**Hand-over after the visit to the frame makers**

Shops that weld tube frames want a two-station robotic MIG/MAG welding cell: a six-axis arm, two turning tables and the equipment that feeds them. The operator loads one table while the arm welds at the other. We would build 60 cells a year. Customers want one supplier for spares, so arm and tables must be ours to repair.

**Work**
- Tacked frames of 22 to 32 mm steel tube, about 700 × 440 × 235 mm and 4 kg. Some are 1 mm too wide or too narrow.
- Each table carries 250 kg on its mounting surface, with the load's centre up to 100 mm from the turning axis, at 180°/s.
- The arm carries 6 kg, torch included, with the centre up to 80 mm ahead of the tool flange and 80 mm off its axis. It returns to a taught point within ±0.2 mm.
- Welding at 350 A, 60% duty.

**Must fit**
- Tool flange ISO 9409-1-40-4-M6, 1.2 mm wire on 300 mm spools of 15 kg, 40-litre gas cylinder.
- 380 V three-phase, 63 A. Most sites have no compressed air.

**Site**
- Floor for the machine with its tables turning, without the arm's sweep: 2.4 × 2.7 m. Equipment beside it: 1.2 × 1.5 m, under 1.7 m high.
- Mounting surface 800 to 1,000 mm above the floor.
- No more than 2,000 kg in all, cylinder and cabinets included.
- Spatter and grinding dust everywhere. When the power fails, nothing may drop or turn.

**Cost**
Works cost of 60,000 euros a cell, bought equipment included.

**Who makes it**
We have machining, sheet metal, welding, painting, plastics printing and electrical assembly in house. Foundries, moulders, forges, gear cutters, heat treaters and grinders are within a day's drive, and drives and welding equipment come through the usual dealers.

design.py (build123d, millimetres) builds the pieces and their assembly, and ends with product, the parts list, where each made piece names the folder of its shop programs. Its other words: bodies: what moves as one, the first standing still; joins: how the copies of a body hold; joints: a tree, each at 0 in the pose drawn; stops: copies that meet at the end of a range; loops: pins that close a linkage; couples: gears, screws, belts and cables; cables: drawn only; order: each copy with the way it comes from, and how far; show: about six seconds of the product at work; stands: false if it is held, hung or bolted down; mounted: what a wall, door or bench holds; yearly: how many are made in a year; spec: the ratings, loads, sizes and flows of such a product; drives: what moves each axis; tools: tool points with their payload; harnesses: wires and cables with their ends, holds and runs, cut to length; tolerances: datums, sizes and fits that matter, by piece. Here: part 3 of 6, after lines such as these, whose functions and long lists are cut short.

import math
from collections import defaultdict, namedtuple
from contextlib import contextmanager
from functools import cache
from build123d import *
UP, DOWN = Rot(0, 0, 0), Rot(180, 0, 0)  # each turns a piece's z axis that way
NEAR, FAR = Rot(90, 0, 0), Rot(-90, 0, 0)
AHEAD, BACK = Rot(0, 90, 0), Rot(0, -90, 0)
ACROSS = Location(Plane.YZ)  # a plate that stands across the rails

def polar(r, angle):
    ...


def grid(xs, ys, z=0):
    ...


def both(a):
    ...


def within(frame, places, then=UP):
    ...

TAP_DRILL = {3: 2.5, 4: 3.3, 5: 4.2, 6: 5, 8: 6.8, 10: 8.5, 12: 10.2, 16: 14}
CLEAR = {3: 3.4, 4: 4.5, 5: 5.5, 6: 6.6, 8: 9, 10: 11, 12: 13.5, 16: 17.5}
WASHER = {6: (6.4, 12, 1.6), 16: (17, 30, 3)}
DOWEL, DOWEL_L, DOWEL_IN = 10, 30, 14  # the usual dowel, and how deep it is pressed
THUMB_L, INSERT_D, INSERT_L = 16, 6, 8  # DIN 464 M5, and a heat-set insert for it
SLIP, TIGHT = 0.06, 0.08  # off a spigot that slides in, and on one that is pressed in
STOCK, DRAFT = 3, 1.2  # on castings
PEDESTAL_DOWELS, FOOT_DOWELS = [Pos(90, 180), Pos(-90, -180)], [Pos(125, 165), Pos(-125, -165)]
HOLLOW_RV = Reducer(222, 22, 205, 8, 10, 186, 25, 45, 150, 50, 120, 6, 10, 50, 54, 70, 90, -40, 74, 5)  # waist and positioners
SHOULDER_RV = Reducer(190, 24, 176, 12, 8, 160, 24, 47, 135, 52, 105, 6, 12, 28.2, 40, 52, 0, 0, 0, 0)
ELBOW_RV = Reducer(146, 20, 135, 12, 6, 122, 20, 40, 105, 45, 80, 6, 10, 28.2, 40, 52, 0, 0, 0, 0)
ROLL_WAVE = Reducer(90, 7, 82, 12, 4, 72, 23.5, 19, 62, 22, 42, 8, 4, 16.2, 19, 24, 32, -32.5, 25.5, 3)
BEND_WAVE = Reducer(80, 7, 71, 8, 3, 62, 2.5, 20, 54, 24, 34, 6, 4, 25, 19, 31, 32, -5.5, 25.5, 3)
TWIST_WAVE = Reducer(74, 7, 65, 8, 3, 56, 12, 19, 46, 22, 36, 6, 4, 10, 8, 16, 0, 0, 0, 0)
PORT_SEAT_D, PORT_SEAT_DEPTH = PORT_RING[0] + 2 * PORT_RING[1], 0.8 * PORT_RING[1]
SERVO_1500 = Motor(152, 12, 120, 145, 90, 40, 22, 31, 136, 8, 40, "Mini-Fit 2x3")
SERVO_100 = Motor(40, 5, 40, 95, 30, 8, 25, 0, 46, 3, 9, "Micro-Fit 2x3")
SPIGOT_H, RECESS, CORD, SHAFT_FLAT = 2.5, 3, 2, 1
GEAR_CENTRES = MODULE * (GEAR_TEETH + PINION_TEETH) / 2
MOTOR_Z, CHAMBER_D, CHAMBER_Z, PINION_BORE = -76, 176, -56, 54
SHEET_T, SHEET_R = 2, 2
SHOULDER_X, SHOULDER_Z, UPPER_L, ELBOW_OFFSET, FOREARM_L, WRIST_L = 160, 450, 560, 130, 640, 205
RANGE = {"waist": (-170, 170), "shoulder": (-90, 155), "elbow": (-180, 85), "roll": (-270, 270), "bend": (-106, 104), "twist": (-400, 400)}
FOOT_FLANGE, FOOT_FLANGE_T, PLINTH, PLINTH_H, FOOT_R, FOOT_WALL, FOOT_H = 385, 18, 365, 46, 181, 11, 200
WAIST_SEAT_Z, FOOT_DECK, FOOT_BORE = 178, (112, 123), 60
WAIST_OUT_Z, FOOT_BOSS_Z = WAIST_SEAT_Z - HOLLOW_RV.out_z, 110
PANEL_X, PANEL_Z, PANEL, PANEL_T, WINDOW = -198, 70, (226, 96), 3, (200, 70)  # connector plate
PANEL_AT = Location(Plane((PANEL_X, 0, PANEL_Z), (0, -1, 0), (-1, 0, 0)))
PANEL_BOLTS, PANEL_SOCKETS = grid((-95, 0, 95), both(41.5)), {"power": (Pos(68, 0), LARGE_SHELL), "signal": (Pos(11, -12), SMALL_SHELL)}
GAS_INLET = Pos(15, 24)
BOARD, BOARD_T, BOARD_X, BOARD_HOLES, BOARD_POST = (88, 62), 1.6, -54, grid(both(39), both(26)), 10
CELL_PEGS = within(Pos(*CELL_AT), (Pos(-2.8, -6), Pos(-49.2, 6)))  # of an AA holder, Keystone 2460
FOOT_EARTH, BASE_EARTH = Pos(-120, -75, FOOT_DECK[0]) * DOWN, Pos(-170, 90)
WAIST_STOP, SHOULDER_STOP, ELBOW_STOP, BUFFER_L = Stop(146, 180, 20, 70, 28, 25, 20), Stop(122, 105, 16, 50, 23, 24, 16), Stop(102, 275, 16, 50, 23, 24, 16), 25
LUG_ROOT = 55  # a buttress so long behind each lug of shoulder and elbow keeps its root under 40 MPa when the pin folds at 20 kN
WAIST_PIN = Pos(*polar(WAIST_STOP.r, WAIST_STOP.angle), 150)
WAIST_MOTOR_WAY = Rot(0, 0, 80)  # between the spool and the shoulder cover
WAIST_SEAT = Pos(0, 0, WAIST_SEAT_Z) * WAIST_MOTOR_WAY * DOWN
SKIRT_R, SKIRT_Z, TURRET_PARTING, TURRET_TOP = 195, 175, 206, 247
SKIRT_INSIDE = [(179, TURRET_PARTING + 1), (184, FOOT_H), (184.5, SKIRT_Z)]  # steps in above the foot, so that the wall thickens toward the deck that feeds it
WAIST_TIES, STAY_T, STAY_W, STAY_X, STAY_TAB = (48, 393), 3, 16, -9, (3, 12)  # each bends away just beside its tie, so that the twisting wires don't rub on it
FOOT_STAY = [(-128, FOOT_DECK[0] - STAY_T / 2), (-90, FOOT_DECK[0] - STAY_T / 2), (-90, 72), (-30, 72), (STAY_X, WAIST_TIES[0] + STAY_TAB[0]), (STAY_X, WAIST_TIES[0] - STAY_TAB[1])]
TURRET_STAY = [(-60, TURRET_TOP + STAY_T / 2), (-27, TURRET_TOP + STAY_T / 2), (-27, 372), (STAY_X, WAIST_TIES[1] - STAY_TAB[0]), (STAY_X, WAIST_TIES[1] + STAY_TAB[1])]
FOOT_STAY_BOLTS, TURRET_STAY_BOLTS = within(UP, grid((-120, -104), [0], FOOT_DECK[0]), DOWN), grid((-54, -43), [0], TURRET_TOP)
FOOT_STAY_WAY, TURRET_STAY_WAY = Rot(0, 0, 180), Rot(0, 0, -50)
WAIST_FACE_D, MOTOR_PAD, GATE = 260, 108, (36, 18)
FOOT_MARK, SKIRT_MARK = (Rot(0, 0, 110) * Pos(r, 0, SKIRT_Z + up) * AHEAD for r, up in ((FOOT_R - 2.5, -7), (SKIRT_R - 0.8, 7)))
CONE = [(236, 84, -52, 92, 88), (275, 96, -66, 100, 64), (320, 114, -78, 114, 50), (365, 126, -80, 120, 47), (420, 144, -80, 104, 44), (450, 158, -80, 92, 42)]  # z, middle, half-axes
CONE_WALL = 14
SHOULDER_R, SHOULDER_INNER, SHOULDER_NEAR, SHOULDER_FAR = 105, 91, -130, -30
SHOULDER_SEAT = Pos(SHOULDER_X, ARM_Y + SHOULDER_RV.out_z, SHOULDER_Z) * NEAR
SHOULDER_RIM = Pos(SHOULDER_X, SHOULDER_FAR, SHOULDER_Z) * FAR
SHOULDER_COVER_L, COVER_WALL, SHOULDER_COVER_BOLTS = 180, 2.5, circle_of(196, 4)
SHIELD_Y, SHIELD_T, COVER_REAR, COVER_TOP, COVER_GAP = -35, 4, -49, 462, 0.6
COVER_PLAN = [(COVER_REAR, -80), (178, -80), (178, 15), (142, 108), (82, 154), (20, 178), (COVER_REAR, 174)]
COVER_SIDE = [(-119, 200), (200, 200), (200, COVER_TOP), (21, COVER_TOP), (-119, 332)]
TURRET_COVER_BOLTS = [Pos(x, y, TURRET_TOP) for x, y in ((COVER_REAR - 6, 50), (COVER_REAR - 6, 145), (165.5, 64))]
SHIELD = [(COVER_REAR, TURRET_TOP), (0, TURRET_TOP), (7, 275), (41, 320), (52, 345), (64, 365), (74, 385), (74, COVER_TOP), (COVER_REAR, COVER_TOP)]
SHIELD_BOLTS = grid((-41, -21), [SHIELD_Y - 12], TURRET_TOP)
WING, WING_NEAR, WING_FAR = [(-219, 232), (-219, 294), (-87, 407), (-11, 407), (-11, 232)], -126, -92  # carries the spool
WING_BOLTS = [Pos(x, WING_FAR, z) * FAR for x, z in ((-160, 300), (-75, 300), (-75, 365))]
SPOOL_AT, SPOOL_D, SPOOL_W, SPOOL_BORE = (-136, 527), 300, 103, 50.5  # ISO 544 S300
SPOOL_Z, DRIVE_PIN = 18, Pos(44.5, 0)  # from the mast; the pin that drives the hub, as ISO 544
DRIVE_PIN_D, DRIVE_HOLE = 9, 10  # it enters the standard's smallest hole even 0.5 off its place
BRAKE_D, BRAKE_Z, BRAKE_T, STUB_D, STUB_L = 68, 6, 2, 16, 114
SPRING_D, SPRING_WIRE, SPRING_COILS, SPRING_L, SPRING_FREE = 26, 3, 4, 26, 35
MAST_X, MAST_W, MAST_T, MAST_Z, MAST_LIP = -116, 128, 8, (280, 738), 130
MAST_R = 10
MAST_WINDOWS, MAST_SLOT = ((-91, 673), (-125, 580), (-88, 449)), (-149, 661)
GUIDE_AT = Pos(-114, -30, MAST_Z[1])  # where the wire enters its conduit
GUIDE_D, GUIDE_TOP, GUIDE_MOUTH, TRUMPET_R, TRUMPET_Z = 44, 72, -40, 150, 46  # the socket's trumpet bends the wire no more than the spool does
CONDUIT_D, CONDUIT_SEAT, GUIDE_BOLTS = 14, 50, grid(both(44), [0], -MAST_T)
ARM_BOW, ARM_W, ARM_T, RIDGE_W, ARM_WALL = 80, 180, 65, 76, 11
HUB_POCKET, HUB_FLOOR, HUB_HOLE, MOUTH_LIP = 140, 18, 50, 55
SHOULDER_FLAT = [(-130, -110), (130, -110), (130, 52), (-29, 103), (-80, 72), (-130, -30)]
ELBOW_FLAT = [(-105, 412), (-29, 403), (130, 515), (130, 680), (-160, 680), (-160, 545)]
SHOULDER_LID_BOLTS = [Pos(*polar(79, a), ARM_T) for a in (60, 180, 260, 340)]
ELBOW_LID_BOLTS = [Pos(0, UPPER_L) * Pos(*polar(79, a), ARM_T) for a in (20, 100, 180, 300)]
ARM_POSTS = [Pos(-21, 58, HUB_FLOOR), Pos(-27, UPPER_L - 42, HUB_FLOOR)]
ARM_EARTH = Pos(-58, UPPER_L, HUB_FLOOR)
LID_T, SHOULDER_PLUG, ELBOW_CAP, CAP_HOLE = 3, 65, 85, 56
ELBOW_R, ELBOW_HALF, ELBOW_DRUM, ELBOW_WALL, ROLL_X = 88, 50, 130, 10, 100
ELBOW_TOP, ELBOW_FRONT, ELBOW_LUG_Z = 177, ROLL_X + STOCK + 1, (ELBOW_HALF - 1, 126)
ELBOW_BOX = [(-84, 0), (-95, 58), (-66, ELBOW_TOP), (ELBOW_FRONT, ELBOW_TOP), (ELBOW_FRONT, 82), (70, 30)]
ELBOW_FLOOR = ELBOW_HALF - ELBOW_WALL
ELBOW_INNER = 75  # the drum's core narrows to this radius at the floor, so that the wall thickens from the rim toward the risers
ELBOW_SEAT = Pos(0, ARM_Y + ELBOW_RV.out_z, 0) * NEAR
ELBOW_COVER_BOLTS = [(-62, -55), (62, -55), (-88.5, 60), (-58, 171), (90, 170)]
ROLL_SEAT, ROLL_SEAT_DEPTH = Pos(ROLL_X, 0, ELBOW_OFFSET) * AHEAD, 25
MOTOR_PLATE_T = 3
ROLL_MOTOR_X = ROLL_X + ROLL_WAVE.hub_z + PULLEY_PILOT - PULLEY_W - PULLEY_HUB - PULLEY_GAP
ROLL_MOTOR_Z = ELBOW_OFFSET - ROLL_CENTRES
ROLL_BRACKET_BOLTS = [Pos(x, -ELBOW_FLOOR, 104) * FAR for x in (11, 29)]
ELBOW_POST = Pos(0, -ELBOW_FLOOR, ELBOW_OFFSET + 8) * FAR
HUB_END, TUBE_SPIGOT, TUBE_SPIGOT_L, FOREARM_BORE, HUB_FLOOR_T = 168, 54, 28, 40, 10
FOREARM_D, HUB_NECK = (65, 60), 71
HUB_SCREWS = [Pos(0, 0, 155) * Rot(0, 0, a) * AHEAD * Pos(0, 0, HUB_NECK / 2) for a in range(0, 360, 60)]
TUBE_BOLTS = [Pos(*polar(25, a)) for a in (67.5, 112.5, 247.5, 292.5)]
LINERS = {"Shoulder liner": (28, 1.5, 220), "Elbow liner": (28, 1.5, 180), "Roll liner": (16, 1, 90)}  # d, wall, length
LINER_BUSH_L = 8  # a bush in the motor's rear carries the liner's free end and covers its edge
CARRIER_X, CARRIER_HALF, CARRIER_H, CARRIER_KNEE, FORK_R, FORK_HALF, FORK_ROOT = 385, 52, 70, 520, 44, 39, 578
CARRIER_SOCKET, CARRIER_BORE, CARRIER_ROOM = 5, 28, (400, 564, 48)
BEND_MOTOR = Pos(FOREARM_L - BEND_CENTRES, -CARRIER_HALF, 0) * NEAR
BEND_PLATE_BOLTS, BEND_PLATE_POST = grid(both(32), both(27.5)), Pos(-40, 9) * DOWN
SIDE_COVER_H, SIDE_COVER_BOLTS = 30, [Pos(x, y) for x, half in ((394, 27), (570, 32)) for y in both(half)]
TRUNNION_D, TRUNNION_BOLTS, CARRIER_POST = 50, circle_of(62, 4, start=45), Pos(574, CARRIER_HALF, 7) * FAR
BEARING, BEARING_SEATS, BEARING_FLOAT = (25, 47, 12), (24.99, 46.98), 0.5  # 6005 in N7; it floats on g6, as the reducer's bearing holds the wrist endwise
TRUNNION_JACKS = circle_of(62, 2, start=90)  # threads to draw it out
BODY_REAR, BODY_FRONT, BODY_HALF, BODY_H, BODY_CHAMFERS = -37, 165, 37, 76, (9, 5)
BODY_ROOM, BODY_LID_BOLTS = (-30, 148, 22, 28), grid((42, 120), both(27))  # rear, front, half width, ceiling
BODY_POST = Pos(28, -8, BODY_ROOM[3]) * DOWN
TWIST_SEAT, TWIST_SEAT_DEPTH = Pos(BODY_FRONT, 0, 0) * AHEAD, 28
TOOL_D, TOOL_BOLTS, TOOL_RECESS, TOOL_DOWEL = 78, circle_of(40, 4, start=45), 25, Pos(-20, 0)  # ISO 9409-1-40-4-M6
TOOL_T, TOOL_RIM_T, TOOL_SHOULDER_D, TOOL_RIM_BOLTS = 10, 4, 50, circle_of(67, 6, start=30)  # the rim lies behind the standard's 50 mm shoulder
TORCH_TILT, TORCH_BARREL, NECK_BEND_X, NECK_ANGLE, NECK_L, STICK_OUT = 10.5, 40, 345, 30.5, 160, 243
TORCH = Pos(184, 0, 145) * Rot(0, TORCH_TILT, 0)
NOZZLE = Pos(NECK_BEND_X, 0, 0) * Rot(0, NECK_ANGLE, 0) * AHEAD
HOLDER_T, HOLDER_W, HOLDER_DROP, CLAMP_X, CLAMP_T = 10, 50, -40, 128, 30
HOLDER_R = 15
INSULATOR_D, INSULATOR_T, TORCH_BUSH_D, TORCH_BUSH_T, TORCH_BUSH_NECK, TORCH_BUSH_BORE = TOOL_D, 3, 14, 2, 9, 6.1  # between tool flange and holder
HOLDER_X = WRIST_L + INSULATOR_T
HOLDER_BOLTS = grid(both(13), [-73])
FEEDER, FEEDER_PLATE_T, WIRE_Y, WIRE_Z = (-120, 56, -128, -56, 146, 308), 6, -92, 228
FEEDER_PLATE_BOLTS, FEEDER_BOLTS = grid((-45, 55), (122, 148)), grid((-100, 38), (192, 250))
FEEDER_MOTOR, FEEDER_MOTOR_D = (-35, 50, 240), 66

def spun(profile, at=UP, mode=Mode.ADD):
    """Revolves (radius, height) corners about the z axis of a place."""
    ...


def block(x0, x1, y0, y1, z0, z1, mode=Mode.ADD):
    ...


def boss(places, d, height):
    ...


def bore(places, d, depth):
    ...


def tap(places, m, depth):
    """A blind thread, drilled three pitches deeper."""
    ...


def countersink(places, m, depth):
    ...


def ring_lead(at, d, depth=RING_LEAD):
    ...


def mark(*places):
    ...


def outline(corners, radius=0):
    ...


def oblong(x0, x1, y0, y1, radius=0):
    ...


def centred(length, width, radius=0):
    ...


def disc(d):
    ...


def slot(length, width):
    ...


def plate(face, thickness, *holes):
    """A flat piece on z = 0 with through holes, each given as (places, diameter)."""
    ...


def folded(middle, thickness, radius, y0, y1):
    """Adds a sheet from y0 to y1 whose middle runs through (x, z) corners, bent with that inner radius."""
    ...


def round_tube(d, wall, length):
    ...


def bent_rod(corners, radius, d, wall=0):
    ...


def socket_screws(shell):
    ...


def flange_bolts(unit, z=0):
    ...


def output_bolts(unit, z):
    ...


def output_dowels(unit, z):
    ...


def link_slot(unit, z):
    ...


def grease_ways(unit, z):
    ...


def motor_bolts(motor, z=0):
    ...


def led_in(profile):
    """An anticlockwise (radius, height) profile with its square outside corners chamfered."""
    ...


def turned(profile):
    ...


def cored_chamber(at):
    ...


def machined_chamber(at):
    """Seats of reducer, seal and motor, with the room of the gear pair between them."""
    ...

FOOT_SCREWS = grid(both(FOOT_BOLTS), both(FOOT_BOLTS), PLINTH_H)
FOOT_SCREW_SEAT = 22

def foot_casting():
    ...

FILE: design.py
def make_foot():
    with BuildPart() as part:
        add(foot_casting())
        bore([UP], 2 * FOOT_FLANGE, 2 * STOCK)
        bore([PANEL_AT * DOWN], 2 * FOOT_FLANGE, 20)
        bore([Pos(0, 0, FOOT_BOSS_Z)], HOLLOW_RV.out_d, 2 * STOCK)
        bore([Pos(0, 0, WAIST_OUT_Z + RECESS)], HOLLOW_RV.out_d, RECESS)
        bore(output_bolts(HOLLOW_RV, WAIST_OUT_Z), CLEAR[HOLLOW_RV.out_m], 30)
        bore(FOOT_SCREWS, 18, PLINTH_H)
        bore(FOOT_SCREWS, 26, PLINTH_H - FOOT_SCREW_SEAT)
        tap([*within(PANEL_AT, PANEL_BOLTS)], 4, 9)
        bore(within(FOOT_STAY_WAY, FOOT_STAY_BOLTS), 4, 15)
        bore([FOOT_EARTH], 6, 15)
        extrude(link_slot(HOLLOW_RV, FOOT_BOSS_Z), WAIST_OUT_Z - FOOT_BOSS_Z, mode=Mode.SUBTRACT)
        bore(within(UP, FOOT_DOWELS, DOWN), DOWEL, DOWEL_L - DOWEL_IN + 3)
        bore([WAIST_PIN], WAIST_STOP.d, WAIST_STOP.depth + 2)
        mark(FOOT_MARK)
    return part.part


def make_connector_plate():
    sockets = [holes for at, shell in PANEL_SOCKETS.values() for holes in (([at], shell.hole), (within(at, socket_screws(shell)), 3))]
    return plate(centred(*PANEL, 5), PANEL_T, (PANEL_BOLTS, CLEAR[4]), *sockets, (within(Pos(BOARD_X, 0), BOARD_HOLES), CLEAR[3]), ([GAS_INLET], 12.5))


def make_encoder_board():
    return plate(centred(*BOARD), BOARD_T, (BOARD_HOLES, 3.2), (CELL_PEGS, 2.6))


def stop_lugs(stop, first, last, root):
    """Outlines of the two lugs between which a stop's pin sweeps anticlockwise from one angle to the other."""
    beyond = 1 + math.degrees(math.asin((stop.lug_w + stop.buffer_d) / 2 / stop.r))
    face, flare, tip = -stop.lug_w / 2, stop.r - stop.buffer_d / 2, stop.r + 7
    corners = [(root, face + root - flare), (flare, face), (tip, face), (tip, -face), polar(root, math.degrees(LUG_ROOT / root))]
    return [Rot(0, 0, a) * outline([(x, side * y) for x, y in corners], 4) for a, side in ((first - beyond, -1), (last + beyond, 1))]


def buffer(stop):
    return plate(disc(stop.buffer_d), BUFFER_L, ([UP], stop.d - 0.3))


def make_waist_buffer():
    return buffer(WAIST_STOP)


def make_arm_buffer():
    return buffer(SHOULDER_STOP)


def cone_sections(out=0):
    return [Pos(x, y, z) * Face(Wire([Edge.make_ellipse(a + out, b + out)])) for z, x, y, a, b in CONE]

@cache
def turret_casting():
    under, seat = TURRET_TOP - 15, WAIST_SEAT_Z - STOCK
    with BuildPart() as column:
        loft(cone_sections())
        loft(cone_sections(-CONE_WALL), mode=Mode.SUBTRACT)
        extrude(Pos(118, -100, 296) * FAR * centred(110, 70, 25), 200, mode=Mode.SUBTRACT)  # cored from the far side
        bore([Pos(0, 0, SHOULDER_Z)], 66, SHOULDER_Z)  # the harness rises here
    with BuildPart() as part:
        spun([(0, seat), (122, seat), (125, under - 6), (131, under), (174, under), (178, under - 4), *SKIRT_INSIDE, (SKIRT_R - 1, SKIRT_Z), (SKIRT_R, TURRET_PARTING),
              (SKIRT_R - 3, TURRET_PARTING + 2), (SKIRT_R - 4, 230), (SKIRT_R - 8, 241), (SKIRT_R - 14, TURRET_TOP), (0, TURRET_TOP)])
        boss([WAIST_MOTOR_WAY * Pos(GEAR_CENTRES, 0, FOOT_H - 4)], 78, 45)  # round the pinion
        extrude(WAIST_MOTOR_WAY * Pos(GEAR_CENTRES, 0, under - 8) * centred(MOTOR_PAD, MOTOR_PAD, 10), WAIST_SEAT_Z - MOTOR_Z + STOCK - under + 8)  # motor pad
        block(115, 163, *both(WAIST_STOP.lug_w / 2), WAIST_SEAT_Z + 2, under + 2)  # moving stop
        extrude(Pos(0, 0, TURRET_PARTING) * -oblong(*both(GATE[0] / 2), SKIRT_R - 6, SKIRT_R + 0.5), GATE[1], taper=DRAFT)  # the gate is cut off here
        add(column.part)
        extrude(Pos(0, WING_FAR, 0) * NEAR * outline(WING, 8), WING_FAR - WING_NEAR)
        web = [(-205, 256), (-205, 287), (-82, 393), (-25, 393), (-25, 256)]
        extrude(Pos(0, WING_NEAR, 0) * NEAR * outline(web, 8), -18, mode=Mode.SUBTRACT)
        seat_y = SHOULDER_SEAT.position.Y
        near, far, rough = seat_y - SHOULDER_NEAR, seat_y - SHOULDER_FAR - STOCK, SHOULDER_RV.pilot / 2 - STOCK
        spun([(0, far), (SHOULDER_R, far), (SHOULDER_R, near - 3), (SHOULDER_R - 3, near), (0, near)], SHOULDER_SEAT)
        for lug in stop_lugs(SHOULDER_STOP, *(SHOULDER_STOP.angle - limit for limit in RANGE["shoulder"][::-1]), SHOULDER_R - 6):
            extrude(SHOULDER_SEAT * Pos(0, 0, near - 4) * lug, -30)  # their buttresses run into the column
        spun([(0, far - 20), (SHOULDER_INNER, far - 20), (SHOULDER_INNER, -32), (rough, -26), (rough, STOCK), (94, STOCK), (94, near + 5), (0, near + 5)], SHOULDER_SEAT, Mode.SUBTRACT)
        cored_chamber(WAIST_SEAT)
    return part.part


def make_turret():
    with BuildPart() as part:
        add(turret_casting())
        bore([Pos(0, 0, WAIST_SEAT_Z)], WAIST_FACE_D, 2 * STOCK)
        extrude(WAIST_MOTOR_WAY * Pos(GEAR_CENTRES, 0, WAIST_SEAT_Z - MOTOR_Z) * centred(MOTOR_PAD + 4, MOTOR_PAD + 4, 11), 2 * STOCK, mode=Mode.SUBTRACT)
        machined_chamber(WAIST_SEAT)
        bore([SHOULDER_SEAT * DOWN], SHOULDER_RV.flange + 4, 50)
        bore([SHOULDER_SEAT], SHOULDER_RV.pilot, 32)
        ring_lead(SHOULDER_SEAT, SHOULDER_RV.pilot)
        tap(within(SHOULDER_SEAT, flange_bolts(SHOULDER_RV)), SHOULDER_RV.m, 19)
        bore([SHOULDER_RIM * DOWN], 2 * SHOULDER_R + 2, 2 * STOCK)
        tap(within(SHOULDER_RIM, SHOULDER_COVER_BOLTS), 4, 10)
        bore(WING_BOLTS, 8, WING_FAR - WING_NEAR)
        tap(TURRET_COVER_BOLTS + SHIELD_BOLTS + within(TURRET_STAY_WAY, TURRET_STAY_BOLTS), 4, 8)
        mark(SKIRT_MARK, Pos(SHOULDER_X + SHOULDER_R, SHOULDER_NEAR + 9, SHOULDER_Z) * AHEAD)
    return part.part


def stay(middle, bolts):
    with BuildPart() as part:
        folded(middle, STAY_T, STAY_T, *both(STAY_W / 2))
        bore(within(UP, bolts, DOWN), CLEAR[4], STAY_T)
    return part.part


def make_foot_stay():
    return stay(FOOT_STAY, FOOT_STAY_BOLTS)


def make_turret_stay():
    return stay(TURRET_STAY, TURRET_STAY_BOLTS)


def shoulder_dome(inset):
    with BuildPart(mode=Mode.PRIVATE) as part:
        with BuildSketch(Plane.XZ) as section:
            r, top = SHOULDER_R - 11 - inset, SHOULDER_COVER_L - inset
            Polygon((0, 0), (r, 0), (r, top), (0, top), align=None)
            fillet(section.vertices().sort_by_distance((r, top))[0], 28 - inset)
        revolve(axis=Axis.Z)
    return part.part


def make_shoulder_cover():
    with BuildPart() as part:
        add(shoulder_dome(0))
        add(shoulder_dome(COVER_WALL), mode=Mode.SUBTRACT)
        spun([(SHOULDER_R - 12, 0), (SHOULDER_R, 0), (SHOULDER_R, 4), (SHOULDER_R - 12, 4)])
        bore(within(Pos(0, 0, 4), SHOULDER_COVER_BOLTS), CLEAR[4], 4)
        extrude(Rot(0, 0, 122) * Pos(60, 0, 0) * AHEAD * slot(250, 44), 60, mode=Mode.SUBTRACT)  # the harness enters here
    return part.part


def cover_block(inset):
    with BuildPart(mode=Mode.PRIVATE) as part:
        for corners, plane, mode in ((COVER_PLAN, Plane.XY, Mode.ADD), (COVER_SIDE, Plane.XZ, Mode.INTERSECT)):
            with BuildSketch(plane.offset(-COVER_TOP)):
                add(outline(corners, 14))
                if inset:
                    offset(amount=-inset)
            extrude(amount=3 * COVER_TOP, mode=mode)
    return part.part


def clear_of_shoulder():
    loft(cone_sections(2.5 * COVER_GAP), mode=Mode.SUBTRACT)
    bore([SHOULDER_RIM * Pos(0, 0, 4 + COVER_GAP)], 2 * (SHOULDER_R + COVER_GAP), 40)


def make_turret_cover():
    with BuildPart() as part:
        add(cover_block(0))
        boss(TURRET_COVER_BOLTS, 15, SHIELD_T)
        add(cover_block(COVER_WALL), mode=Mode.SUBTRACT)
        block(*both(SKIRT_R), SHIELD_Y, SKIRT_R, TURRET_TOP, COVER_TOP, Mode.INTERSECT)
        add(SHOULDER_RIM * shoulder_dome(-COVER_GAP), mode=Mode.SUBTRACT)
        clear_of_shoulder()
        bore(within(UP, TURRET_COVER_BOLTS, DOWN), CLEAR[4], SHIELD_T)
    return part.part


def make_turret_shield():
    back = SHIELD_Y - SHIELD_T
    with BuildPart(mode=Mode.PRIVATE) as tongue:  # enters the cover
        add(cover_block(COVER_WALL + 0.3))
        add(cover_block(2 * COVER_WALL), mode=Mode.SUBTRACT)
        block(COVER_REAR, 45, back, SHIELD_Y + 8, TURRET_TOP, COVER_TOP, Mode.INTERSECT)
    with BuildPart() as part:
        extrude(Pos(0, SHIELD_Y, 0) * NEAR * outline(SHIELD), SHIELD_T)
        block(COVER_REAR, -13, SHIELD_Y - 20, SHIELD_Y, TURRET_TOP, TURRET_TOP + SHIELD_T)
        add(cover_block(0), mode=Mode.INTERSECT)
        add(tongue.part)
        clear_of_shoulder()
        bore(within(UP, SHIELD_BOLTS, DOWN), CLEAR[4], SHIELD_T)
    return part.part


# ================================================================ arm: wire spool
MAST = [(WING_FAR + MAST_T / 2, MAST_Z[0]), (WING_FAR + MAST_T / 2, MAST_Z[1] - MAST_T / 2), (WING_FAR + MAST_LIP, MAST_Z[1] - MAST_T / 2)]
SPRING_Z, HUB_Z, KEEPER_Z = STUB_L - SPRING_L, BRAKE_Z + BRAKE_T, SPOOL_Z + SPOOL_W + 0.3
SPOOL_SPINDLE = [(0, 0), (BRAKE_D / 2, 0), (BRAKE_D / 2, BRAKE_Z), (STUB_D / 2 - 0.1, BRAKE_Z), (STUB_D / 2 - 0.1, STUB_L), (0, STUB_L)]
SPOOL_HUB = [(STUB_D / 2, HUB_Z), (56, HUB_Z), (56, SPOOL_Z), (SPOOL_BORE / 2 - 0.15, SPOOL_Z), (SPOOL_BORE / 2 - 0.15, KEEPER_Z), (15.5, KEEPER_Z), (15.5, SPRING_Z - WASHER[16][2]),
             (STUB_D / 2, SPRING_Z - WASHER[16][2])]
KEEPER_BOLTS, KEEPER_T, CONDUIT_SCREW = grid([0], both(20.3), KEEPER_Z), 4, Pos(0, GUIDE_D / 2, CONDUIT_SEAT + 7) * FAR


def make_spool_mast():
    with BuildPart() as part:  # its x is the turret's y
        folded(MAST, MAST_T, MAST_R, -MAST_X - MAST_W / 2, -MAST_X + MAST_W / 2)
        face = Pos(WING_FAR + MAST_T, 0, 0) * ACROSS
        bore([face * Pos(-x, z) for x, z in MAST_WINDOWS], 40, MAST_T)
        extrude(face * Pos(-MAST_SLOT[0], MAST_SLOT[1]) * Rot(0, 0, 90) * slot(86, 28), -MAST_T, mode=Mode.SUBTRACT)
        bore([face * Pos(-p.position.X, p.position.Z) for p in WING_BOLTS], CLEAR[8], MAST_T)
        bore([Rot(0, 0, -90) * GUIDE_AT], GUIDE_D + 0.6, MAST_T)
        bore(within(Rot(0, 0, -90) * GUIDE_AT, GUIDE_BOLTS, DOWN), 5, MAST_T)
    return part.part


def make_spool_spindle():
    with BuildPart() as part:
        spun(led_in(SPOOL_SPINDLE))
        tap([Pos(0, 0, STUB_L)], 10, 20)
    return part.part


def make_brake_washer():
    return plate(disc(BRAKE_D), BRAKE_T, ([UP], STUB_D + 0.2))


def make_spool_hub():
    with BuildPart() as part:
        spun(led_in(SPOOL_HUB))
        bore([DRIVE_PIN * Pos(0, 0, SPOOL_Z)], DRIVE_PIN_D, SPOOL_Z)
        tap(KEEPER_BOLTS, 5, 15)
    return part.part


def make_brake_spring():
    return round_tube(SPRING_D, SPRING_WIRE, SPRING_L)


def make_spool_keeper():
    return plate(disc(76), KEEPER_T, ([UP], 20), (KEEPER_BOLTS, CLEAR[5]))


def make_wire_spool():
    with BuildPart() as part:
        r = SPOOL_D / 2
        spun([(SPOOL_BORE / 2, 0), (r, 0), (r, 5), (r - 10, 5), (r - 10, SPOOL_W - 5), (r, SPOOL_W - 5), (r, SPOOL_W), (SPOOL_BORE / 2, SPOOL_W)])
        bore([DRIVE_PIN * DOWN], DRIVE_HOLE, 25)
    return part.part


def make_conduit_socket():
    """Of nylon: it keeps the live wire off the earthed mast."""
    flange = -MAST_T - 6
    with BuildPart() as part:
        spun([(2, GUIDE_MOUTH), (34, GUIDE_MOUTH), (34, GUIDE_MOUTH + 3), (GUIDE_D / 2, flange - 6), (GUIDE_D / 2, GUIDE_TOP - 10), (16, GUIDE_TOP), (2, GUIDE_TOP)])
        add(Pos(0, 0, flange) * plate(slot(104, 54), 6, (GUIDE_BOLTS, CLEAR[5]), ([UP], 8)))
        with BuildSketch(Plane.XZ):
            Polygon((0, GUIDE_MOUTH), (GUIDE_D, GUIDE_MOUTH), (GUIDE_D, TRUMPET_Z), (0, TRUMPET_Z), align=None)
            with Locations((TRUMPET_R + 2, TRUMPET_Z)):
                Circle(TRUMPET_R, mode=Mode.SUBTRACT)
        revolve(axis=Axis.Z, mode=Mode.SUBTRACT)
        bore([Pos(0, 0, GUIDE_TOP)], CONDUIT_D + 0.3, GUIDE_TOP - CONDUIT_SEAT)
        bore([CONDUIT_SCREW], CLEAR[5], GUIDE_D / 2)
        bore([CONDUIT_SCREW], INSERT_D, INSERT_L + 1.5)
    return part.part


def make_thread_insert():
    with BuildPart() as part:
        boss([DOWN], INSERT_D, INSERT_L)
        bore([UP], 5, INSERT_L)
    return part.part


# ================================================================ arm: upper arm, with z outward and y along it
def bowed(width, z):
    with BuildSketch(Plane.XY.offset(z), mode=Mode.PRIVATE) as sketch:
        SlotArc(Edge.make_three_point_arc((0, 0), (-ARM_BOW, UPPER_L / 2), (0, UPPER_L)), width)
    return sketch.face()


BOW_R = (ARM_BOW ** 2 + UPPER_L ** 2 / 4) / (2 * ARM_BOW)
BOW_ANGLE = math.degrees(math.asin(UPPER_L / 2 / BOW_R))
HUBS = [Pos(0, 0), Pos(0, UPPER_L)]
ARM_PINS = [hub * Pos(*polar(stop.r, stop.angle)) * DOWN for hub, stop in zip(HUBS, (SHOULDER_STOP, ELBOW_STOP))]


def along_bow(half_section, ends=True):
    """A section, given as (half width, z), swept along the arm's bow and turned round both hubs."""
    corners = [(BOW_R + w, 0, z) for w, z in half_section] + [(BOW_R - w, 0, z) for w, z in half_section[::-1]]
    start = Pos(BOW_R - ARM_BOW, UPPER_L / 2) * Rot(0, 0, 180 - BOW_ANGLE)
    with BuildPart(mode=Mode.PRIVATE) as part:
        add(start * Solid.revolve(Face(Wire.make_polygon(corners)), 2 * BOW_ANGLE, Axis.Z))
        if ends:
            half = Face(Wire.make_polygon([(0, 0, half_section[0][1]), *[(w, 0, z) for w, z in half_section], (0, 0, half_section[-1][1])]))
            add([hub * Rot(0, 0, a) * Solid.revolve(half, 180, Axis.Z) for hub, a in zip(HUBS, (180 + BOW_ANGLE, -BOW_ANGLE))])
    return part.part


@cache
def upper_arm_core():
    half = ARM_W / 2 - ARM_WALL
    with BuildPart() as part:
        add(along_bow([(half - 4, ARM_WALL), (half - 1, ARM_WALL + 3), (half - 1, 23), (RIDGE_W / 2 - 4, ARM_T - 1 - ARM_WALL)], ends=False))
        bore([hub * Pos(0, 0, HUB_FLOOR + STOCK) for hub in HUBS], ARM_W - 10, ARM_T)
        bore(ARM_PINS, 38, SHOULDER_STOP.depth + 9)  # leaves the stop pins' bosses
        for hub in HUBS:
            spun([(0, HUB_FLOOR + STOCK), (HUB_POCKET / 2, HUB_FLOOR + STOCK), (HUB_POCKET / 2, ARM_T + STOCK), (HUB_POCKET / 2 - 2, ARM_T + 35), (0, ARM_T + 35)], hub)
    return part.part


@cache
def upper_arm_skin():
    with BuildPart() as part:
        add(along_bow([(ARM_W / 2 + 45, 0), (RIDGE_W / 2 + 5, ARM_T - 3), (RIDGE_W / 2, ARM_T - 1)]))
        for flat in (SHOULDER_FLAT, ELBOW_FLAT):
            extrude(outline(flat, 25), ARM_T + STOCK, taper=DRAFT)
        add(along_bow([(ARM_W / 2, 0), (ARM_W / 2 - 1.6, ARM_T + 2 * STOCK)]), mode=Mode.INTERSECT)
        for hub, unit in zip(HUBS, (SHOULDER_RV, ELBOW_RV)):
            spun([(0, -RECESS), (unit.out_d / 2 + 7, -RECESS), (unit.out_d / 2 + 9, 0), (0, 0)], hub)
    return part.part


def make_upper_arm():
    with BuildPart() as part:
        add(upper_arm_skin())
        add(upper_arm_core(), mode=Mode.SUBTRACT)
        block(*both(UPPER_L), -UPPER_L, 2 * UPPER_L, ARM_T, 2 * ARM_T, Mode.SUBTRACT)
        for hub, unit in zip(HUBS, (SHOULDER_RV, ELBOW_RV)):
            bore([hub], unit.out_d, RECESS)
            bore([hub * Pos(0, 0, HUB_FLOOR + STOCK)], HUB_POCKET - 4, STOCK)
            bore([hub * Pos(0, 0, HUB_FLOOR)], HUB_HOLE, HUB_FLOOR)
            bore([hub * DOWN], MOUTH_LIP + 0.5, RECESS)
            bore(within(hub, output_bolts(unit, HUB_FLOOR)), CLEAR[unit.out_m], HUB_FLOOR)
            extrude(hub * link_slot(unit, 0), HUB_FLOOR, mode=Mode.SUBTRACT)
            bore(within(hub, grease_ways(unit, HUB_FLOOR)), TAP_DRILL[6], HUB_FLOOR)
            bore(within(hub, grease_ways(unit, HUB_FLOOR)), 6, 10)
            bore(within(hub, grease_ways(unit, 0), DOWN), PORT_SEAT_D, PORT_SEAT_DEPTH)
        tap([ARM_EARTH], 6, 10)
        tap(SHOULDER_LID_BOLTS + ELBOW_LID_BOLTS + ARM_POSTS, 4, 10)
        bore(ARM_PINS, SHOULDER_STOP.d, SHOULDER_STOP.depth + 1.5)
        mark(*within(Pos(ARM_W / 2, 0, 6), HUBS, AHEAD))
    return part.part


def hub_lid(flat, hub, bolts):
    with BuildPart() as part:
        with BuildSketch():
            add(outline(flat, 25))
            offset(amount=-1.5)
            add(bowed(ARM_W - 4, 0), mode=Mode.INTERSECT)
        extrude(amount=LID_T)
        bore([hub * Pos(0, 0, LID_T)], CAP_HOLE, LID_T)
        countersink(within(Pos(0, 0, LID_T - ARM_T), bolts), 4, LID_T)
    return part.part


def make_shoulder_lid():
    return hub_lid(SHOULDER_FLAT, HUBS[0], SHOULDER_LID_BOLTS)


def make_elbow_lid():
    return hub_lid(ELBOW_FLAT, HUBS[1], ELBOW_LID_BOLTS)


def cap_profile(d, height):
    return [(0, -LID_T - 2), (CAP_HOLE / 2 - 0.1, -LID_T - 2), (CAP_HOLE / 2 - 0.1, 0), (d / 2, 0), (d / 2, height), (0, height)]


SHOULDER_CAP_PROFILE, ELBOW_CAP_PROFILE, CAP_SLOT = cap_profile(SHOULDER_PLUG, 3), cap_profile(ELBOW_CAP, 6), (6, 3)


def make_shoulder_cap():
    return turned(SHOULDER_CAP_PROFILE)


def make_elbow_cap():
    with BuildPart() as part:
        spun(led_in(ELBOW_CAP_PROFILE))
        block(*both(ELBOW_CAP), *both(CAP_SLOT[0] / 2), CAP_SLOT[1], 10, Mode.SUBTRACT)
    return part.part


# ================================================================ arm: elbow, with z toward the upper arm and y up
def elbow_box():
    """Its upper front corner is tight, so that the roll reducer's flange has a whole seat."""
    with BuildSketch(mode=Mode.PRIVATE) as sketch:
        add(outline(ELBOW_BOX))
        fillet(sketch.vertices().sort_by_distance(ELBOW_BOX[3])[1:], 16)
        fillet(sketch.vertices().sort_by_distance(ELBOW_BOX[3])[0], 4)
    return sketch.face()


def elbow_lugs():
    return stop_lugs(ELBOW_STOP, *(ELBOW_STOP.angle + limit for limit in RANGE["elbow"]), ELBOW_R - 9)


def elbow_outline(inset=0):
    with BuildSketch(mode=Mode.PRIVATE) as sketch:
        Circle(ELBOW_R)
        add(outline(ELBOW_BOX, 16) if inset > 3 else elbow_box())
        if inset:
            offset(amount=-inset)
    return sketch.face()


@cache
def elbow_casting():
    rim, seat, rough = -ELBOW_HALF - STOCK, -ELBOW_SEAT.position.Y, ELBOW_RV.pilot / 2 - STOCK
    with BuildPart() as part:
        extrude(Pos(0, 0, rim) * elbow_box(), ELBOW_HALF - rim, taper=DRAFT)
        extrude(Pos(-150, 0, 0) * ACROSS * outline([(ELBOW_TOP - 15, ELBOW_HALF), (ELBOW_TOP + 5, ELBOW_HALF), (ELBOW_TOP + 5, ELBOW_HALF - 16)]), 300, mode=Mode.SUBTRACT)
        spun([(0, rim), (ELBOW_R, rim), (ELBOW_R - 3.8, ELBOW_DRUM - 3), (ELBOW_R - 6, ELBOW_DRUM), (0, ELBOW_DRUM)])
        for lug in elbow_lugs():  # both rise from the box, past the thick ring of the reducer's seat
            extrude(Pos(0, 0, ELBOW_LUG_Z[0]) * lug, ELBOW_LUG_Z[1] - ELBOW_LUG_Z[0], taper=DRAFT)
        with BuildSketch(Plane.XY.offset(rim)):
            add(outline(ELBOW_BOX, 16))
            offset(amount=-ELBOW_WALL)
            add(oblong(-150, ROLL_X - 16, -150, ELBOW_TOP - 12), mode=Mode.INTERSECT)
        extrude(amount=ELBOW_FLOOR - rim, mode=Mode.SUBTRACT)
        spun([(0, rim), (ELBOW_R - ELBOW_WALL, rim), (ELBOW_INNER, ELBOW_FLOOR), (ELBOW_INNER, seat - 30), (rough, seat - 22), (rough, seat + STOCK), (72, seat + STOCK),
              (72, ELBOW_DRUM), (0, ELBOW_DRUM)], mode=Mode.SUBTRACT)
    return part.part


def make_elbow_housing():
    seat = FAR * ELBOW_SEAT
    with BuildPart() as part:
        add(elbow_casting())
        bore([Pos(0, 0, -ELBOW_HALF)], 600, 2 * STOCK)
        block(ROLL_X, 150, 40, 200, *both(100), Mode.SUBTRACT)
        bore([seat * DOWN], ELBOW_RV.flange + 4, 50)
        bore([seat], ELBOW_RV.pilot, 30)
        ring_lead(seat, ELBOW_RV.pilot)
        tap(within(seat, flange_bolts(ELBOW_RV)), ELBOW_RV.m, 17)
        bore([FAR * ROLL_SEAT], ROLL_WAVE.pilot, ROLL_SEAT_DEPTH)
        tap(within(FAR * ROLL_SEAT, flange_bolts(ROLL_WAVE)), ROLL_WAVE.m, 10.5)
        tap([Pos(x, y, -ELBOW_HALF) * DOWN for x, y in ELBOW_COVER_BOLTS], 4, 10)
        tap(within(FAR, [*ROLL_BRACKET_BOLTS, ELBOW_POST]), 4, ELBOW_WALL)
        bore(within(Pos(0, 0, ELBOW_HALF), FEEDER_PLATE_BOLTS), 5, ELBOW_WALL)
        mark(Pos(ELBOW_R - 3.7, 0, ELBOW_DRUM - 9) * AHEAD, Pos(ROLL_X - 20, ELBOW_TOP - 1, 0) * FAR)
    return part.part


FEEDER_LEAD_AT = (-35, 150)  # the feeder's lead leaves the cover here


def make_elbow_cover():
    with BuildPart() as part:  # z points into the housing
        with BuildSketch():
            add(elbow_outline(0.5))
            add(oblong(-150, ROLL_X, -150, 200), mode=Mode.INTERSECT)
        extrude(amount=-4)
        for inset, mode in ((0, Mode.ADD), (COVER_WALL, Mode.SUBTRACT)):
            with BuildPart(mode=mode):
                extrude(Pos(0, 22) * Rot(0, 0, 90) * slot(188 - 2 * inset, 144 - 2 * inset), inset - 52)
                fillet(edges().group_by(Axis.Z)[0], 26 - inset)
        extrude(Pos(FEEDER_LEAD_AT[0], FEEDER_LEAD_AT[1] + 20) * Rot(0, 0, 90) * slot(52, 12), -4, mode=Mode.SUBTRACT)
        bore([Pos(x, y) for x, y in ELBOW_COVER_BOLTS], CLEAR[4], 4)
    return part.part


ROLL_MOTOR = Pos(ROLL_MOTOR_X, 0, ROLL_MOTOR_Z) * ACROSS
ROLL_BRACKET = [(24, MOTOR_PLATE_T / 2), (MOTOR_PLATE_T / 2 - ELBOW_FLOOR, MOTOR_PLATE_T / 2), (MOTOR_PLATE_T / 2 - ELBOW_FLOOR, -45)]


def make_roll_motor_bracket():
    with BuildPart() as part:
        folded(ROLL_BRACKET, MOTOR_PLATE_T, MOTOR_PLATE_T, -22, 44)
        bore([DOWN], SERVO_100.spigot + 0.4, MOTOR_PLATE_T)
        bore(motor_bolts(SERVO_100, MOTOR_PLATE_T), SERVO_100.m, MOTOR_PLATE_T)
        for at in within(ROLL_MOTOR.inverse(), ROLL_BRACKET_BOLTS):  # slots to tension the belt
            extrude(at * Rot(0, 0, 90) * slot(7.5, CLEAR[4]), MOTOR_PLATE_T, mode=Mode.SUBTRACT)
    return part.part


# ================================================================ arm: forearm and wrist
ROLL_OUT_X = ROLL_X + ROLL_WAVE.out_z
FOREARM_HUB = [(LINERS["Roll liner"][0] / 2 + 0.05, ROLL_OUT_X), (ROLL_WAVE.out_d / 2, ROLL_OUT_X), (ROLL_WAVE.out_d / 2, ROLL_OUT_X - 2), (39, ROLL_OUT_X - 2), (39, 140), (HUB_NECK / 2, 144), (HUB_NECK / 2, HUB_END),
               (TUBE_SPIGOT / 2, HUB_END), (TUBE_SPIGOT / 2, ROLL_OUT_X + HUB_FLOOR_T), (LINERS["Roll liner"][0] / 2 + 0.05, ROLL_OUT_X + HUB_FLOOR_T)]
TUBE_END = CARRIER_X + CARRIER_SOCKET
# The spigot's tight fit carries the forearm, and the screws secure it. Chilled in dry ice, the tube slides by hand into the hub, which is warmed to 60 C
FOREARM_TUBE = [(FOREARM_BORE / 2, HUB_END - TUBE_SPIGOT_L), ((TUBE_SPIGOT + TIGHT) / 2, HUB_END - TUBE_SPIGOT_L), ((TUBE_SPIGOT + TIGHT) / 2, HUB_END), (FOREARM_D[0] / 2, HUB_END),
                (FOREARM_D[0] / 2, 240), ((FOREARM_D[1] - SLIP) / 2, 300), ((FOREARM_D[1] - SLIP) / 2, TUBE_END), (FOREARM_BORE / 2, TUBE_END)]


def make_shoulder_liner():
    return round_tube(*LINERS["Shoulder liner"])


def make_elbow_liner():
    return round_tube(*LINERS["Elbow liner"])


def make_roll_liner():
    return round_tube(*LINERS["Roll liner"])


LINER_R, LINER_SEAT = LINERS["Shoulder liner"][0] / 2, (SERVO_1500.shaft_d + 0.6 + TIGHT) / 2
THROAT_R = LINER_R - LINERS["Shoulder liner"][1] - 0.25  # both bushes stand inside the liner's edge
LINER_BUSH = [(LINER_R + 0.1, -LINER_BUSH_L), (LINER_SEAT, -LINER_BUSH_L), (LINER_SEAT, 0), (LINER_SEAT + 3, 0), (LINER_SEAT + 3, 3), (THROAT_R + 2, 3), (THROAT_R, 1), (THROAT_R, 0),
              (LINER_R + 0.1, 0)]
LINER_MOUTH = [(THROAT_R, 0), (MOUTH_LIP / 2, 0), (MOUTH_LIP / 2, RECESS - 0.1), (HUB_HOLE / 2 - SLIP, RECESS - 0.1), (HUB_HOLE / 2 - SLIP, HUB_FLOOR), (THROAT_R + 9, HUB_FLOOR),
               (THROAT_R + 3, HUB_FLOOR - 6), (THROAT_R, RECESS)]


def make_liner_bush():
    return turned(LINER_BUSH)


def make_liner_mouth():
    """Leads the harness out of a liner into the upper arm, which traps its lip against the reducer."""
    return turned(LINER_MOUTH)


def make_forearm_hub():
    with BuildPart() as part:
        spun(led_in(FOREARM_HUB))
        bore(output_bolts(ROLL_WAVE, ROLL_OUT_X + HUB_FLOOR_T), CLEAR[4], HUB_FLOOR_T)
        countersink(HUB_SCREWS, 6, 12)
        mark(Pos(-39, 0, ROLL_OUT_X + 5) * BACK)
    return part.part


def make_forearm_tube():
    with BuildPart() as part:
        spun(led_in(FOREARM_TUBE))
        bore(HUB_SCREWS, 6, 18)
        tap(within(Pos(0, 0, TUBE_END), TUBE_BOLTS), 5, 12)
    return part.part


def carrier_outline(inset=0):
    half, r = CARRIER_H / 2 - inset, FORK_R - inset
    x, y = polar(r, 94)
    with BuildSketch(mode=Mode.PRIVATE) as sketch:
        with BuildLine():
            Polyline((FOREARM_L + x, y), (CARRIER_KNEE, half), (CARRIER_X + inset, half), (CARRIER_X + inset, -half), (CARRIER_KNEE, -half), (FOREARM_L + x, -y))
            ThreePointArc((FOREARM_L + x, -y), (FOREARM_L + r, 0), (FOREARM_L + x, y))
        make_face()
    return sketch.face()


def carrier_room():
    return oblong(*CARRIER_ROOM[:2], *both(CARRIER_ROOM[2] / 2), 10.5)


def fork_gap():
    return oblong(FORK_ROOT, FOREARM_L + 2 * FORK_R, *both(FORK_HALF), 10.5)


def make_wrist_carrier():
    near, far = Pos(0, -CARRIER_HALF, 0) * NEAR, Pos(0, CARRIER_HALF, 0) * FAR
    with BuildPart() as part:
        extrude(NEAR * carrier_outline(), CARRIER_HALF, both=True)
        extrude(NEAR * carrier_room(), CARRIER_HALF, both=True, mode=Mode.SUBTRACT)
        extrude(fork_gap(), FORK_R, both=True, mode=Mode.SUBTRACT)
        rear = Pos(CARRIER_X, 0, 0) * BACK
        bore([rear], FOREARM_D[1], CARRIER_SOCKET)
        bore([rear], CARRIER_BORE, 16)
        bore(within(rear, TUBE_BOLTS), CLEAR[5], 16)
        bore(within(Pos(FORK_ROOT, 0, 0) * AHEAD, TUBE_BOLTS), 9, 20)  # a driver reaches the tube's screws through these
        bore([near * Pos(FOREARM_L, 0)], BEND_WAVE.pilot, 20)
        tap(within(near * Pos(FOREARM_L, 0), flange_bolts(BEND_WAVE)), BEND_WAVE.m, 8)
        bore([far * Pos(FOREARM_L, 0)], TRUNNION_D, 20)
        tap([*within(far * Pos(FOREARM_L, 0), TRUNNION_BOLTS), CARRIER_POST], 4, 9)
        tap(within(near, SIDE_COVER_BOLTS) + within(far, SIDE_COVER_BOLTS) + within(BEND_MOTOR, BEND_PLATE_BOLTS), 3, 8)
        mark(Pos(FOREARM_L, FORK_HALF + 6, FORK_R))
    return part.part


def make_bend_motor_plate():
    with BuildPart() as part:
        add(plate(oblong(-48, 42, *both(32), 3), MOTOR_PLATE_T, ([UP], SERVO_100.spigot + 0.4), (motor_bolts(SERVO_100), SERVO_100.m), ([BEND_PLATE_POST], CLEAR[4])))
        for at in BEND_PLATE_BOLTS:  # slots to tension the belt
            extrude(at * slot(7.4, CLEAR[3]), MOTOR_PLATE_T, mode=Mode.SUBTRACT)
    return part.part

def make_side_cover():
    with BuildPart() as part:
        extrude(carrier_outline(), SIDE_COVER_H)
        chamfer(part.edges().group_by(Axis.Z)[-1], 8)
        with BuildPart(mode=Mode.SUBTRACT) as room:
            extrude(carrier_outline(COVER_WALL), SIDE_COVER_H - COVER_WALL)
            chamfer(room.edges().group_by(Axis.Z)[-1], 6.5)
        boss(SIDE_COVER_BOLTS, 12, SIDE_COVER_H - 8)
        bore(within(Pos(0, 0, SIDE_COVER_H), SIDE_COVER_BOLTS), 7, SIDE_COVER_H - 4)
        bore(within(Pos(0, 0, 4), SIDE_COVER_BOLTS), CLEAR[3], 4)
    return part.part


TRUNNION = [(8, BODY_HALF - BEARING[2]), (BEARING_SEATS[0] / 2, BODY_HALF - BEARING[2]), (BEARING_SEATS[0] / 2, BODY_HALF + BEARING_FLOAT), (15, BODY_HALF + BEARING_FLOAT), (15, FORK_HALF),
            ((TRUNNION_D - SLIP) / 2, FORK_HALF), ((TRUNNION_D - SLIP) / 2, CARRIER_HALF), (37, CARRIER_HALF), (37, CARRIER_HALF + 4), (11, CARRIER_HALF + 4), (8, CARRIER_HALF)]


def make_trunnion():
    with BuildPart() as part:
        spun(led_in(TRUNNION))
        bore(within(Pos(0, 0, CARRIER_HALF + 4), TRUNNION_BOLTS), CLEAR[4], 4)
        bore(within(Pos(0, 0, CARRIER_HALF + 4), TRUNNION_JACKS), 4, 4)
    return part.part


def make_bearing_inner_ring():
    return round_tube(32, 3.5, BEARING[2])


def make_bearing_outer_ring():
    return round_tube(BEARING[1], 7.4, BEARING[2])


def body_room():
    return oblong(*BODY_ROOM[:2], *both(BODY_ROOM[2]), 8.5)


def make_wrist_body():
    half = BODY_H / 2
    with BuildPart() as part:
        block(BODY_REAR, BODY_FRONT, *both(BODY_HALF), *both(half))
        chamfer(part.edges().filter_by(Axis.X).group_by(Axis.Z)[-1], BODY_CHAMFERS[0])
        chamfer(part.edges().filter_by(Axis.X).group_by(Axis.Z)[0], BODY_CHAMFERS[1])
        extrude(Pos(0, 0, -half) * body_room(), half + BODY_ROOM[3], mode=Mode.SUBTRACT)
        near, far = Pos(0, -BODY_HALF, 0) * NEAR, Pos(0, BODY_HALF, 0) * FAR
        bore([near], BEND_WAVE.out_d, 2)
        bore(within(near, output_bolts(BEND_WAVE, 0)), CLEAR[4], 20)
        bore([far], BEARING_SEATS[1], BEARING[2])
        bore([far], BEARING[1] - 4, 16)
        bore([TWIST_SEAT], TWIST_WAVE.pilot, TWIST_SEAT_DEPTH)
        tap(within(TWIST_SEAT, flange_bolts(TWIST_WAVE)), TWIST_WAVE.m, 8)
        tap(within(Pos(0, 0, -half) * DOWN, BODY_LID_BOLTS), 3, 8)
        bore([BODY_POST], 4, half - BODY_ROOM[3])
        mark(Pos(0, BODY_HALF - 14, half), Pos(BODY_FRONT - 6, 0, half))
    return part.part


def make_wrist_lid():
    return plate(oblong(BODY_REAR + 3, BODY_ROOM[1] + 5, *both(BODY_HALF - BODY_CHAMFERS[1]), 5), SHEET_T, (BODY_LID_BOLTS, CLEAR[3]))


TWIST_OUT_X = BODY_FRONT + TWIST_WAVE.out_z
TWIST_HUB_X, TWIST_GRIP, TOOL_SPIGOT_R = WRIST_L - TOOL_T, 3.6, (TOOL_RECESS - SLIP) / 2
TWIST_HUB = [(0, TWIST_OUT_X), (TWIST_WAVE.out_d / 2, TWIST_OUT_X), (TWIST_WAVE.out_d / 2, TWIST_OUT_X - 2), (TWIST_WAVE.pilot / 2 + 1, TWIST_OUT_X - 2), (TWIST_WAVE.pilot / 2 + 1, 177),
             (TOOL_D / 2, 177), (TOOL_D / 2, TWIST_HUB_X), (TOOL_SPIGOT_R, TWIST_HUB_X), (TOOL_SPIGOT_R, TWIST_HUB_X + SPIGOT_H), (0, TWIST_HUB_X + SPIGOT_H)]
TOOL_FLANGE = [(TOOL_RECESS / 2, TWIST_HUB_X), (TOOL_D / 2, TWIST_HUB_X), (TOOL_D / 2, TWIST_HUB_X + TOOL_RIM_T), (TOOL_SHOULDER_D / 2, TWIST_HUB_X + TOOL_RIM_T),
               (TOOL_SHOULDER_D / 2, WRIST_L), (TOOL_RECESS / 2, WRIST_L)]


def make_twist_hub():
    face = Pos(0, 0, TWIST_HUB_X)
    with BuildPart() as part:
        spun(led_in(TWIST_HUB))
        bore(output_bolts(TWIST_WAVE, TWIST_HUB_X), CLEAR[4], 10)
        bore(output_bolts(TWIST_WAVE, TWIST_HUB_X), 7.5, TWIST_HUB_X - TWIST_OUT_X - TWIST_GRIP)
        bore(output_dowels(TWIST_WAVE, TWIST_HUB_X), 4, 10)
        bore([face * TOOL_DOWEL], 6, 10)
        tap(within(face, TOOL_RIM_BOLTS), 4, 9)
        mark(Pos(-TOOL_D / 2, 0, 182) * BACK)
    return part.part


def make_tool_flange():
    face = Pos(0, 0, WRIST_L)
    with BuildPart() as part:
        spun(led_in(TOOL_FLANGE))
        bore(within(face, TOOL_RIM_BOLTS), CLEAR[4], TOOL_T)
        bore(within(face, [*TOOL_BOLTS, TOOL_DOWEL]), 6, TOOL_T)
    return part.part


# ================================================================ torch and feeder
def on_torch(x, z):
    p = (TORCH * Pos(x, 0, z)).position
    return p.X, p.Z


HOLDER_KNEE = (HOLDER_X + HOLDER_T / 2 - on_torch(0, HOLDER_DROP)[0]) / math.cos(math.radians(TORCH_TILT))
TORCH_BRACKET = [(HOLDER_X + HOLDER_T / 2, -32), on_torch(HOLDER_KNEE, HOLDER_DROP), on_torch(CLAMP_X - HOLDER_T / 2, HOLDER_DROP), on_torch(CLAMP_X - HOLDER_T / 2, -91)]
TORCH_CLAMP_AT = TORCH * Pos(CLAMP_X, 0, 0) * ACROSS
CAP_BOLTS, CAP_GAP, CAP_EAR = [Pos(x, 0, CLAMP_T / 2) * FAR for x in both(27)], 1, 26
TORCH_PIN = Pos(0, -TORCH_BARREL / 2, CLAMP_T / 2) * FAR  # in the saddle: a changed torch goes back to the same place


TORCH_INSULATOR = [(0, -SPIGOT_H), (TOOL_SPIGOT_R, -SPIGOT_H), (TOOL_SPIGOT_R, 0), (INSULATOR_D / 2, 0), (INSULATOR_D / 2, INSULATOR_T), (0, INSULATOR_T)]
TORCH_BUSH = [(TORCH_BUSH_BORE / 2, 0.2 - HOLDER_T), ((TORCH_BUSH_NECK - SLIP) / 2, 0.2 - HOLDER_T), ((TORCH_BUSH_NECK - SLIP) / 2, 0), (TORCH_BUSH_D / 2, 0), (TORCH_BUSH_D / 2, TORCH_BUSH_T),
              (TORCH_BUSH_BORE / 2, TORCH_BUSH_T)]
HOLDER_BUSHES = within(Pos(HOLDER_X + HOLDER_T, 0, 0) * AHEAD, [*TOOL_BOLTS, TOOL_DOWEL])


def make_torch_insulator():
    """With a bush round each screw and the dowel, it keeps the welding voltage off the wrist."""
    with BuildPart() as part:
        spun(led_in(TORCH_INSULATOR))
        bore(within(Pos(0, 0, INSULATOR_T), [*TOOL_BOLTS, TOOL_DOWEL]), CLEAR[6], INSULATOR_T)
    return part.part


def make_torch_bush():
    return turned(TORCH_BUSH)


def make_torch_bracket():
    with BuildPart() as part:
        folded(TORCH_BRACKET, HOLDER_T, HOLDER_R, *both(HOLDER_W / 2))
        bore(HOLDER_BUSHES, TORCH_BUSH_NECK, HOLDER_T)
        bore(within(TORCH_CLAMP_AT, HOLDER_BOLTS), 6, HOLDER_T)
    return part.part


def torch_clamp_outline():
    return outline([(-25, -85), (25, -85), (34, -22), (34, 0), (-34, 0), (-34, -22)]) - disc(TORCH_BARREL)


def clamp_cap_outline():
    return outline([(-34, CAP_GAP), (34, CAP_GAP), (34, CAP_EAR), (-34, CAP_EAR)]) - disc(TORCH_BARREL)


def make_torch_clamp():
    with BuildPart() as part:
        add(plate(torch_clamp_outline(), CLAMP_T, (HOLDER_BOLTS, CLEAR[6])))
        tap(CAP_BOLTS, 5, 12)
        bore([TORCH_PIN * Pos(0, 0, 1)], 6, 10)
    return part.part


def make_torch_clamp_cap():
    with BuildPart() as part:
        extrude(clamp_cap_outline(), CLAMP_T)
        bore(within(Pos(0, CAP_EAR), CAP_BOLTS), CLEAR[5], CAP_EAR)
    return part.part


def make_torch_body():
    with BuildPart() as part:
        loft([ACROSS * Pos(0, 0, x) * centred(w, h, 14) for x, w, h in ((0, 44, 52), (8, 50, 60), (100, 50, 58), (108, 44, 50))], ruled=True)
        bore([BACK], 5, 108)
        for side in (-1, 1):  # the seam between its two shells
            block(0, 108, side * 24.2, side * 26, *both(0.5), Mode.SUBTRACT)
    return part.part


def make_torch_boot():
    with BuildPart() as part:
        spun([(2.5, 0), (18, 0), (18, 20), (14, 55), (2.5, 55)], BACK)
    return part.part


def make_torch_neck():
    with BuildPart() as part:
        spun([(2.5, 108), (TORCH_BARREL / 2, 108), (TORCH_BARREL / 2, 168), (16, 170), (16, 176), (19.5, 178), (19.5, 206), (13, 210), (2.5, 210)], AHEAD)
        add(bent_rod([(210, 0, 0), (NECK_BEND_X, 0, 0), tuple((NOZZLE * Pos(0, 0, NECK_L)).position)], 50, 22, 8.5))
        bore([TORCH.inverse() * TORCH_CLAMP_AT * TORCH_PIN * DOWN], 6, 6)
    return part.part


def make_gas_nozzle():
    with BuildPart() as part:
        spun([(9, 0), (14, 0), (14, 38), (10, 56), (8, 56), (9, 38)])
    return part.part


def make_contact_tip():
    with BuildPart() as part:  # with the wire that stands out of it
        spun([(0, 0), (6, 0), (6, 26), (4, 28), (4, 62), (2, 70), (0.6, 70), (0.6, STICK_OUT - NECK_L), (0, STICK_OUT - NECK_L)])
        bore([DOWN], 5, 20)
        bore([Pos(10, 0, 14) * AHEAD], 3, 20)  # the gas leaves the diffuser here
    return part.part


def make_feeder_plate():
    with BuildPart() as part:
        add(plate(outline([(-60, 111), (68, 111), (68, 160), (52, 180), (52, 264), (-115, 264), (-115, 160), (-60, 146)], 5), FEEDER_PLATE_T, (FEEDER_BOLTS, CLEAR[6])))
        extrude(Pos(FEEDER_MOTOR[0], FEEDER_MOTOR[2] + 20) * Rot(0, 0, 90) * slot(FEEDER_MOTOR_D + 44, FEEDER_MOTOR_D + 4), FEEDER_PLATE_T, mode=Mode.SUBTRACT)
        countersink(within(Pos(0, 0, FEEDER_PLATE_T), FEEDER_PLATE_BOLTS), 5, FEEDER_PLATE_T)
    return part.part


FEEDER_THREADS = within(Pos(0, FEEDER[3], 0) * NEAR, FEEDER_BOLTS, DOWN)
FEEDER_REAR = Pos(FEEDER_MOTOR) * FAR
FEEDER_SOCKET, FEEDER_GAS = FEEDER_REAR * Pos(10, 0), FEEDER_REAR * Pos(-14, 0)
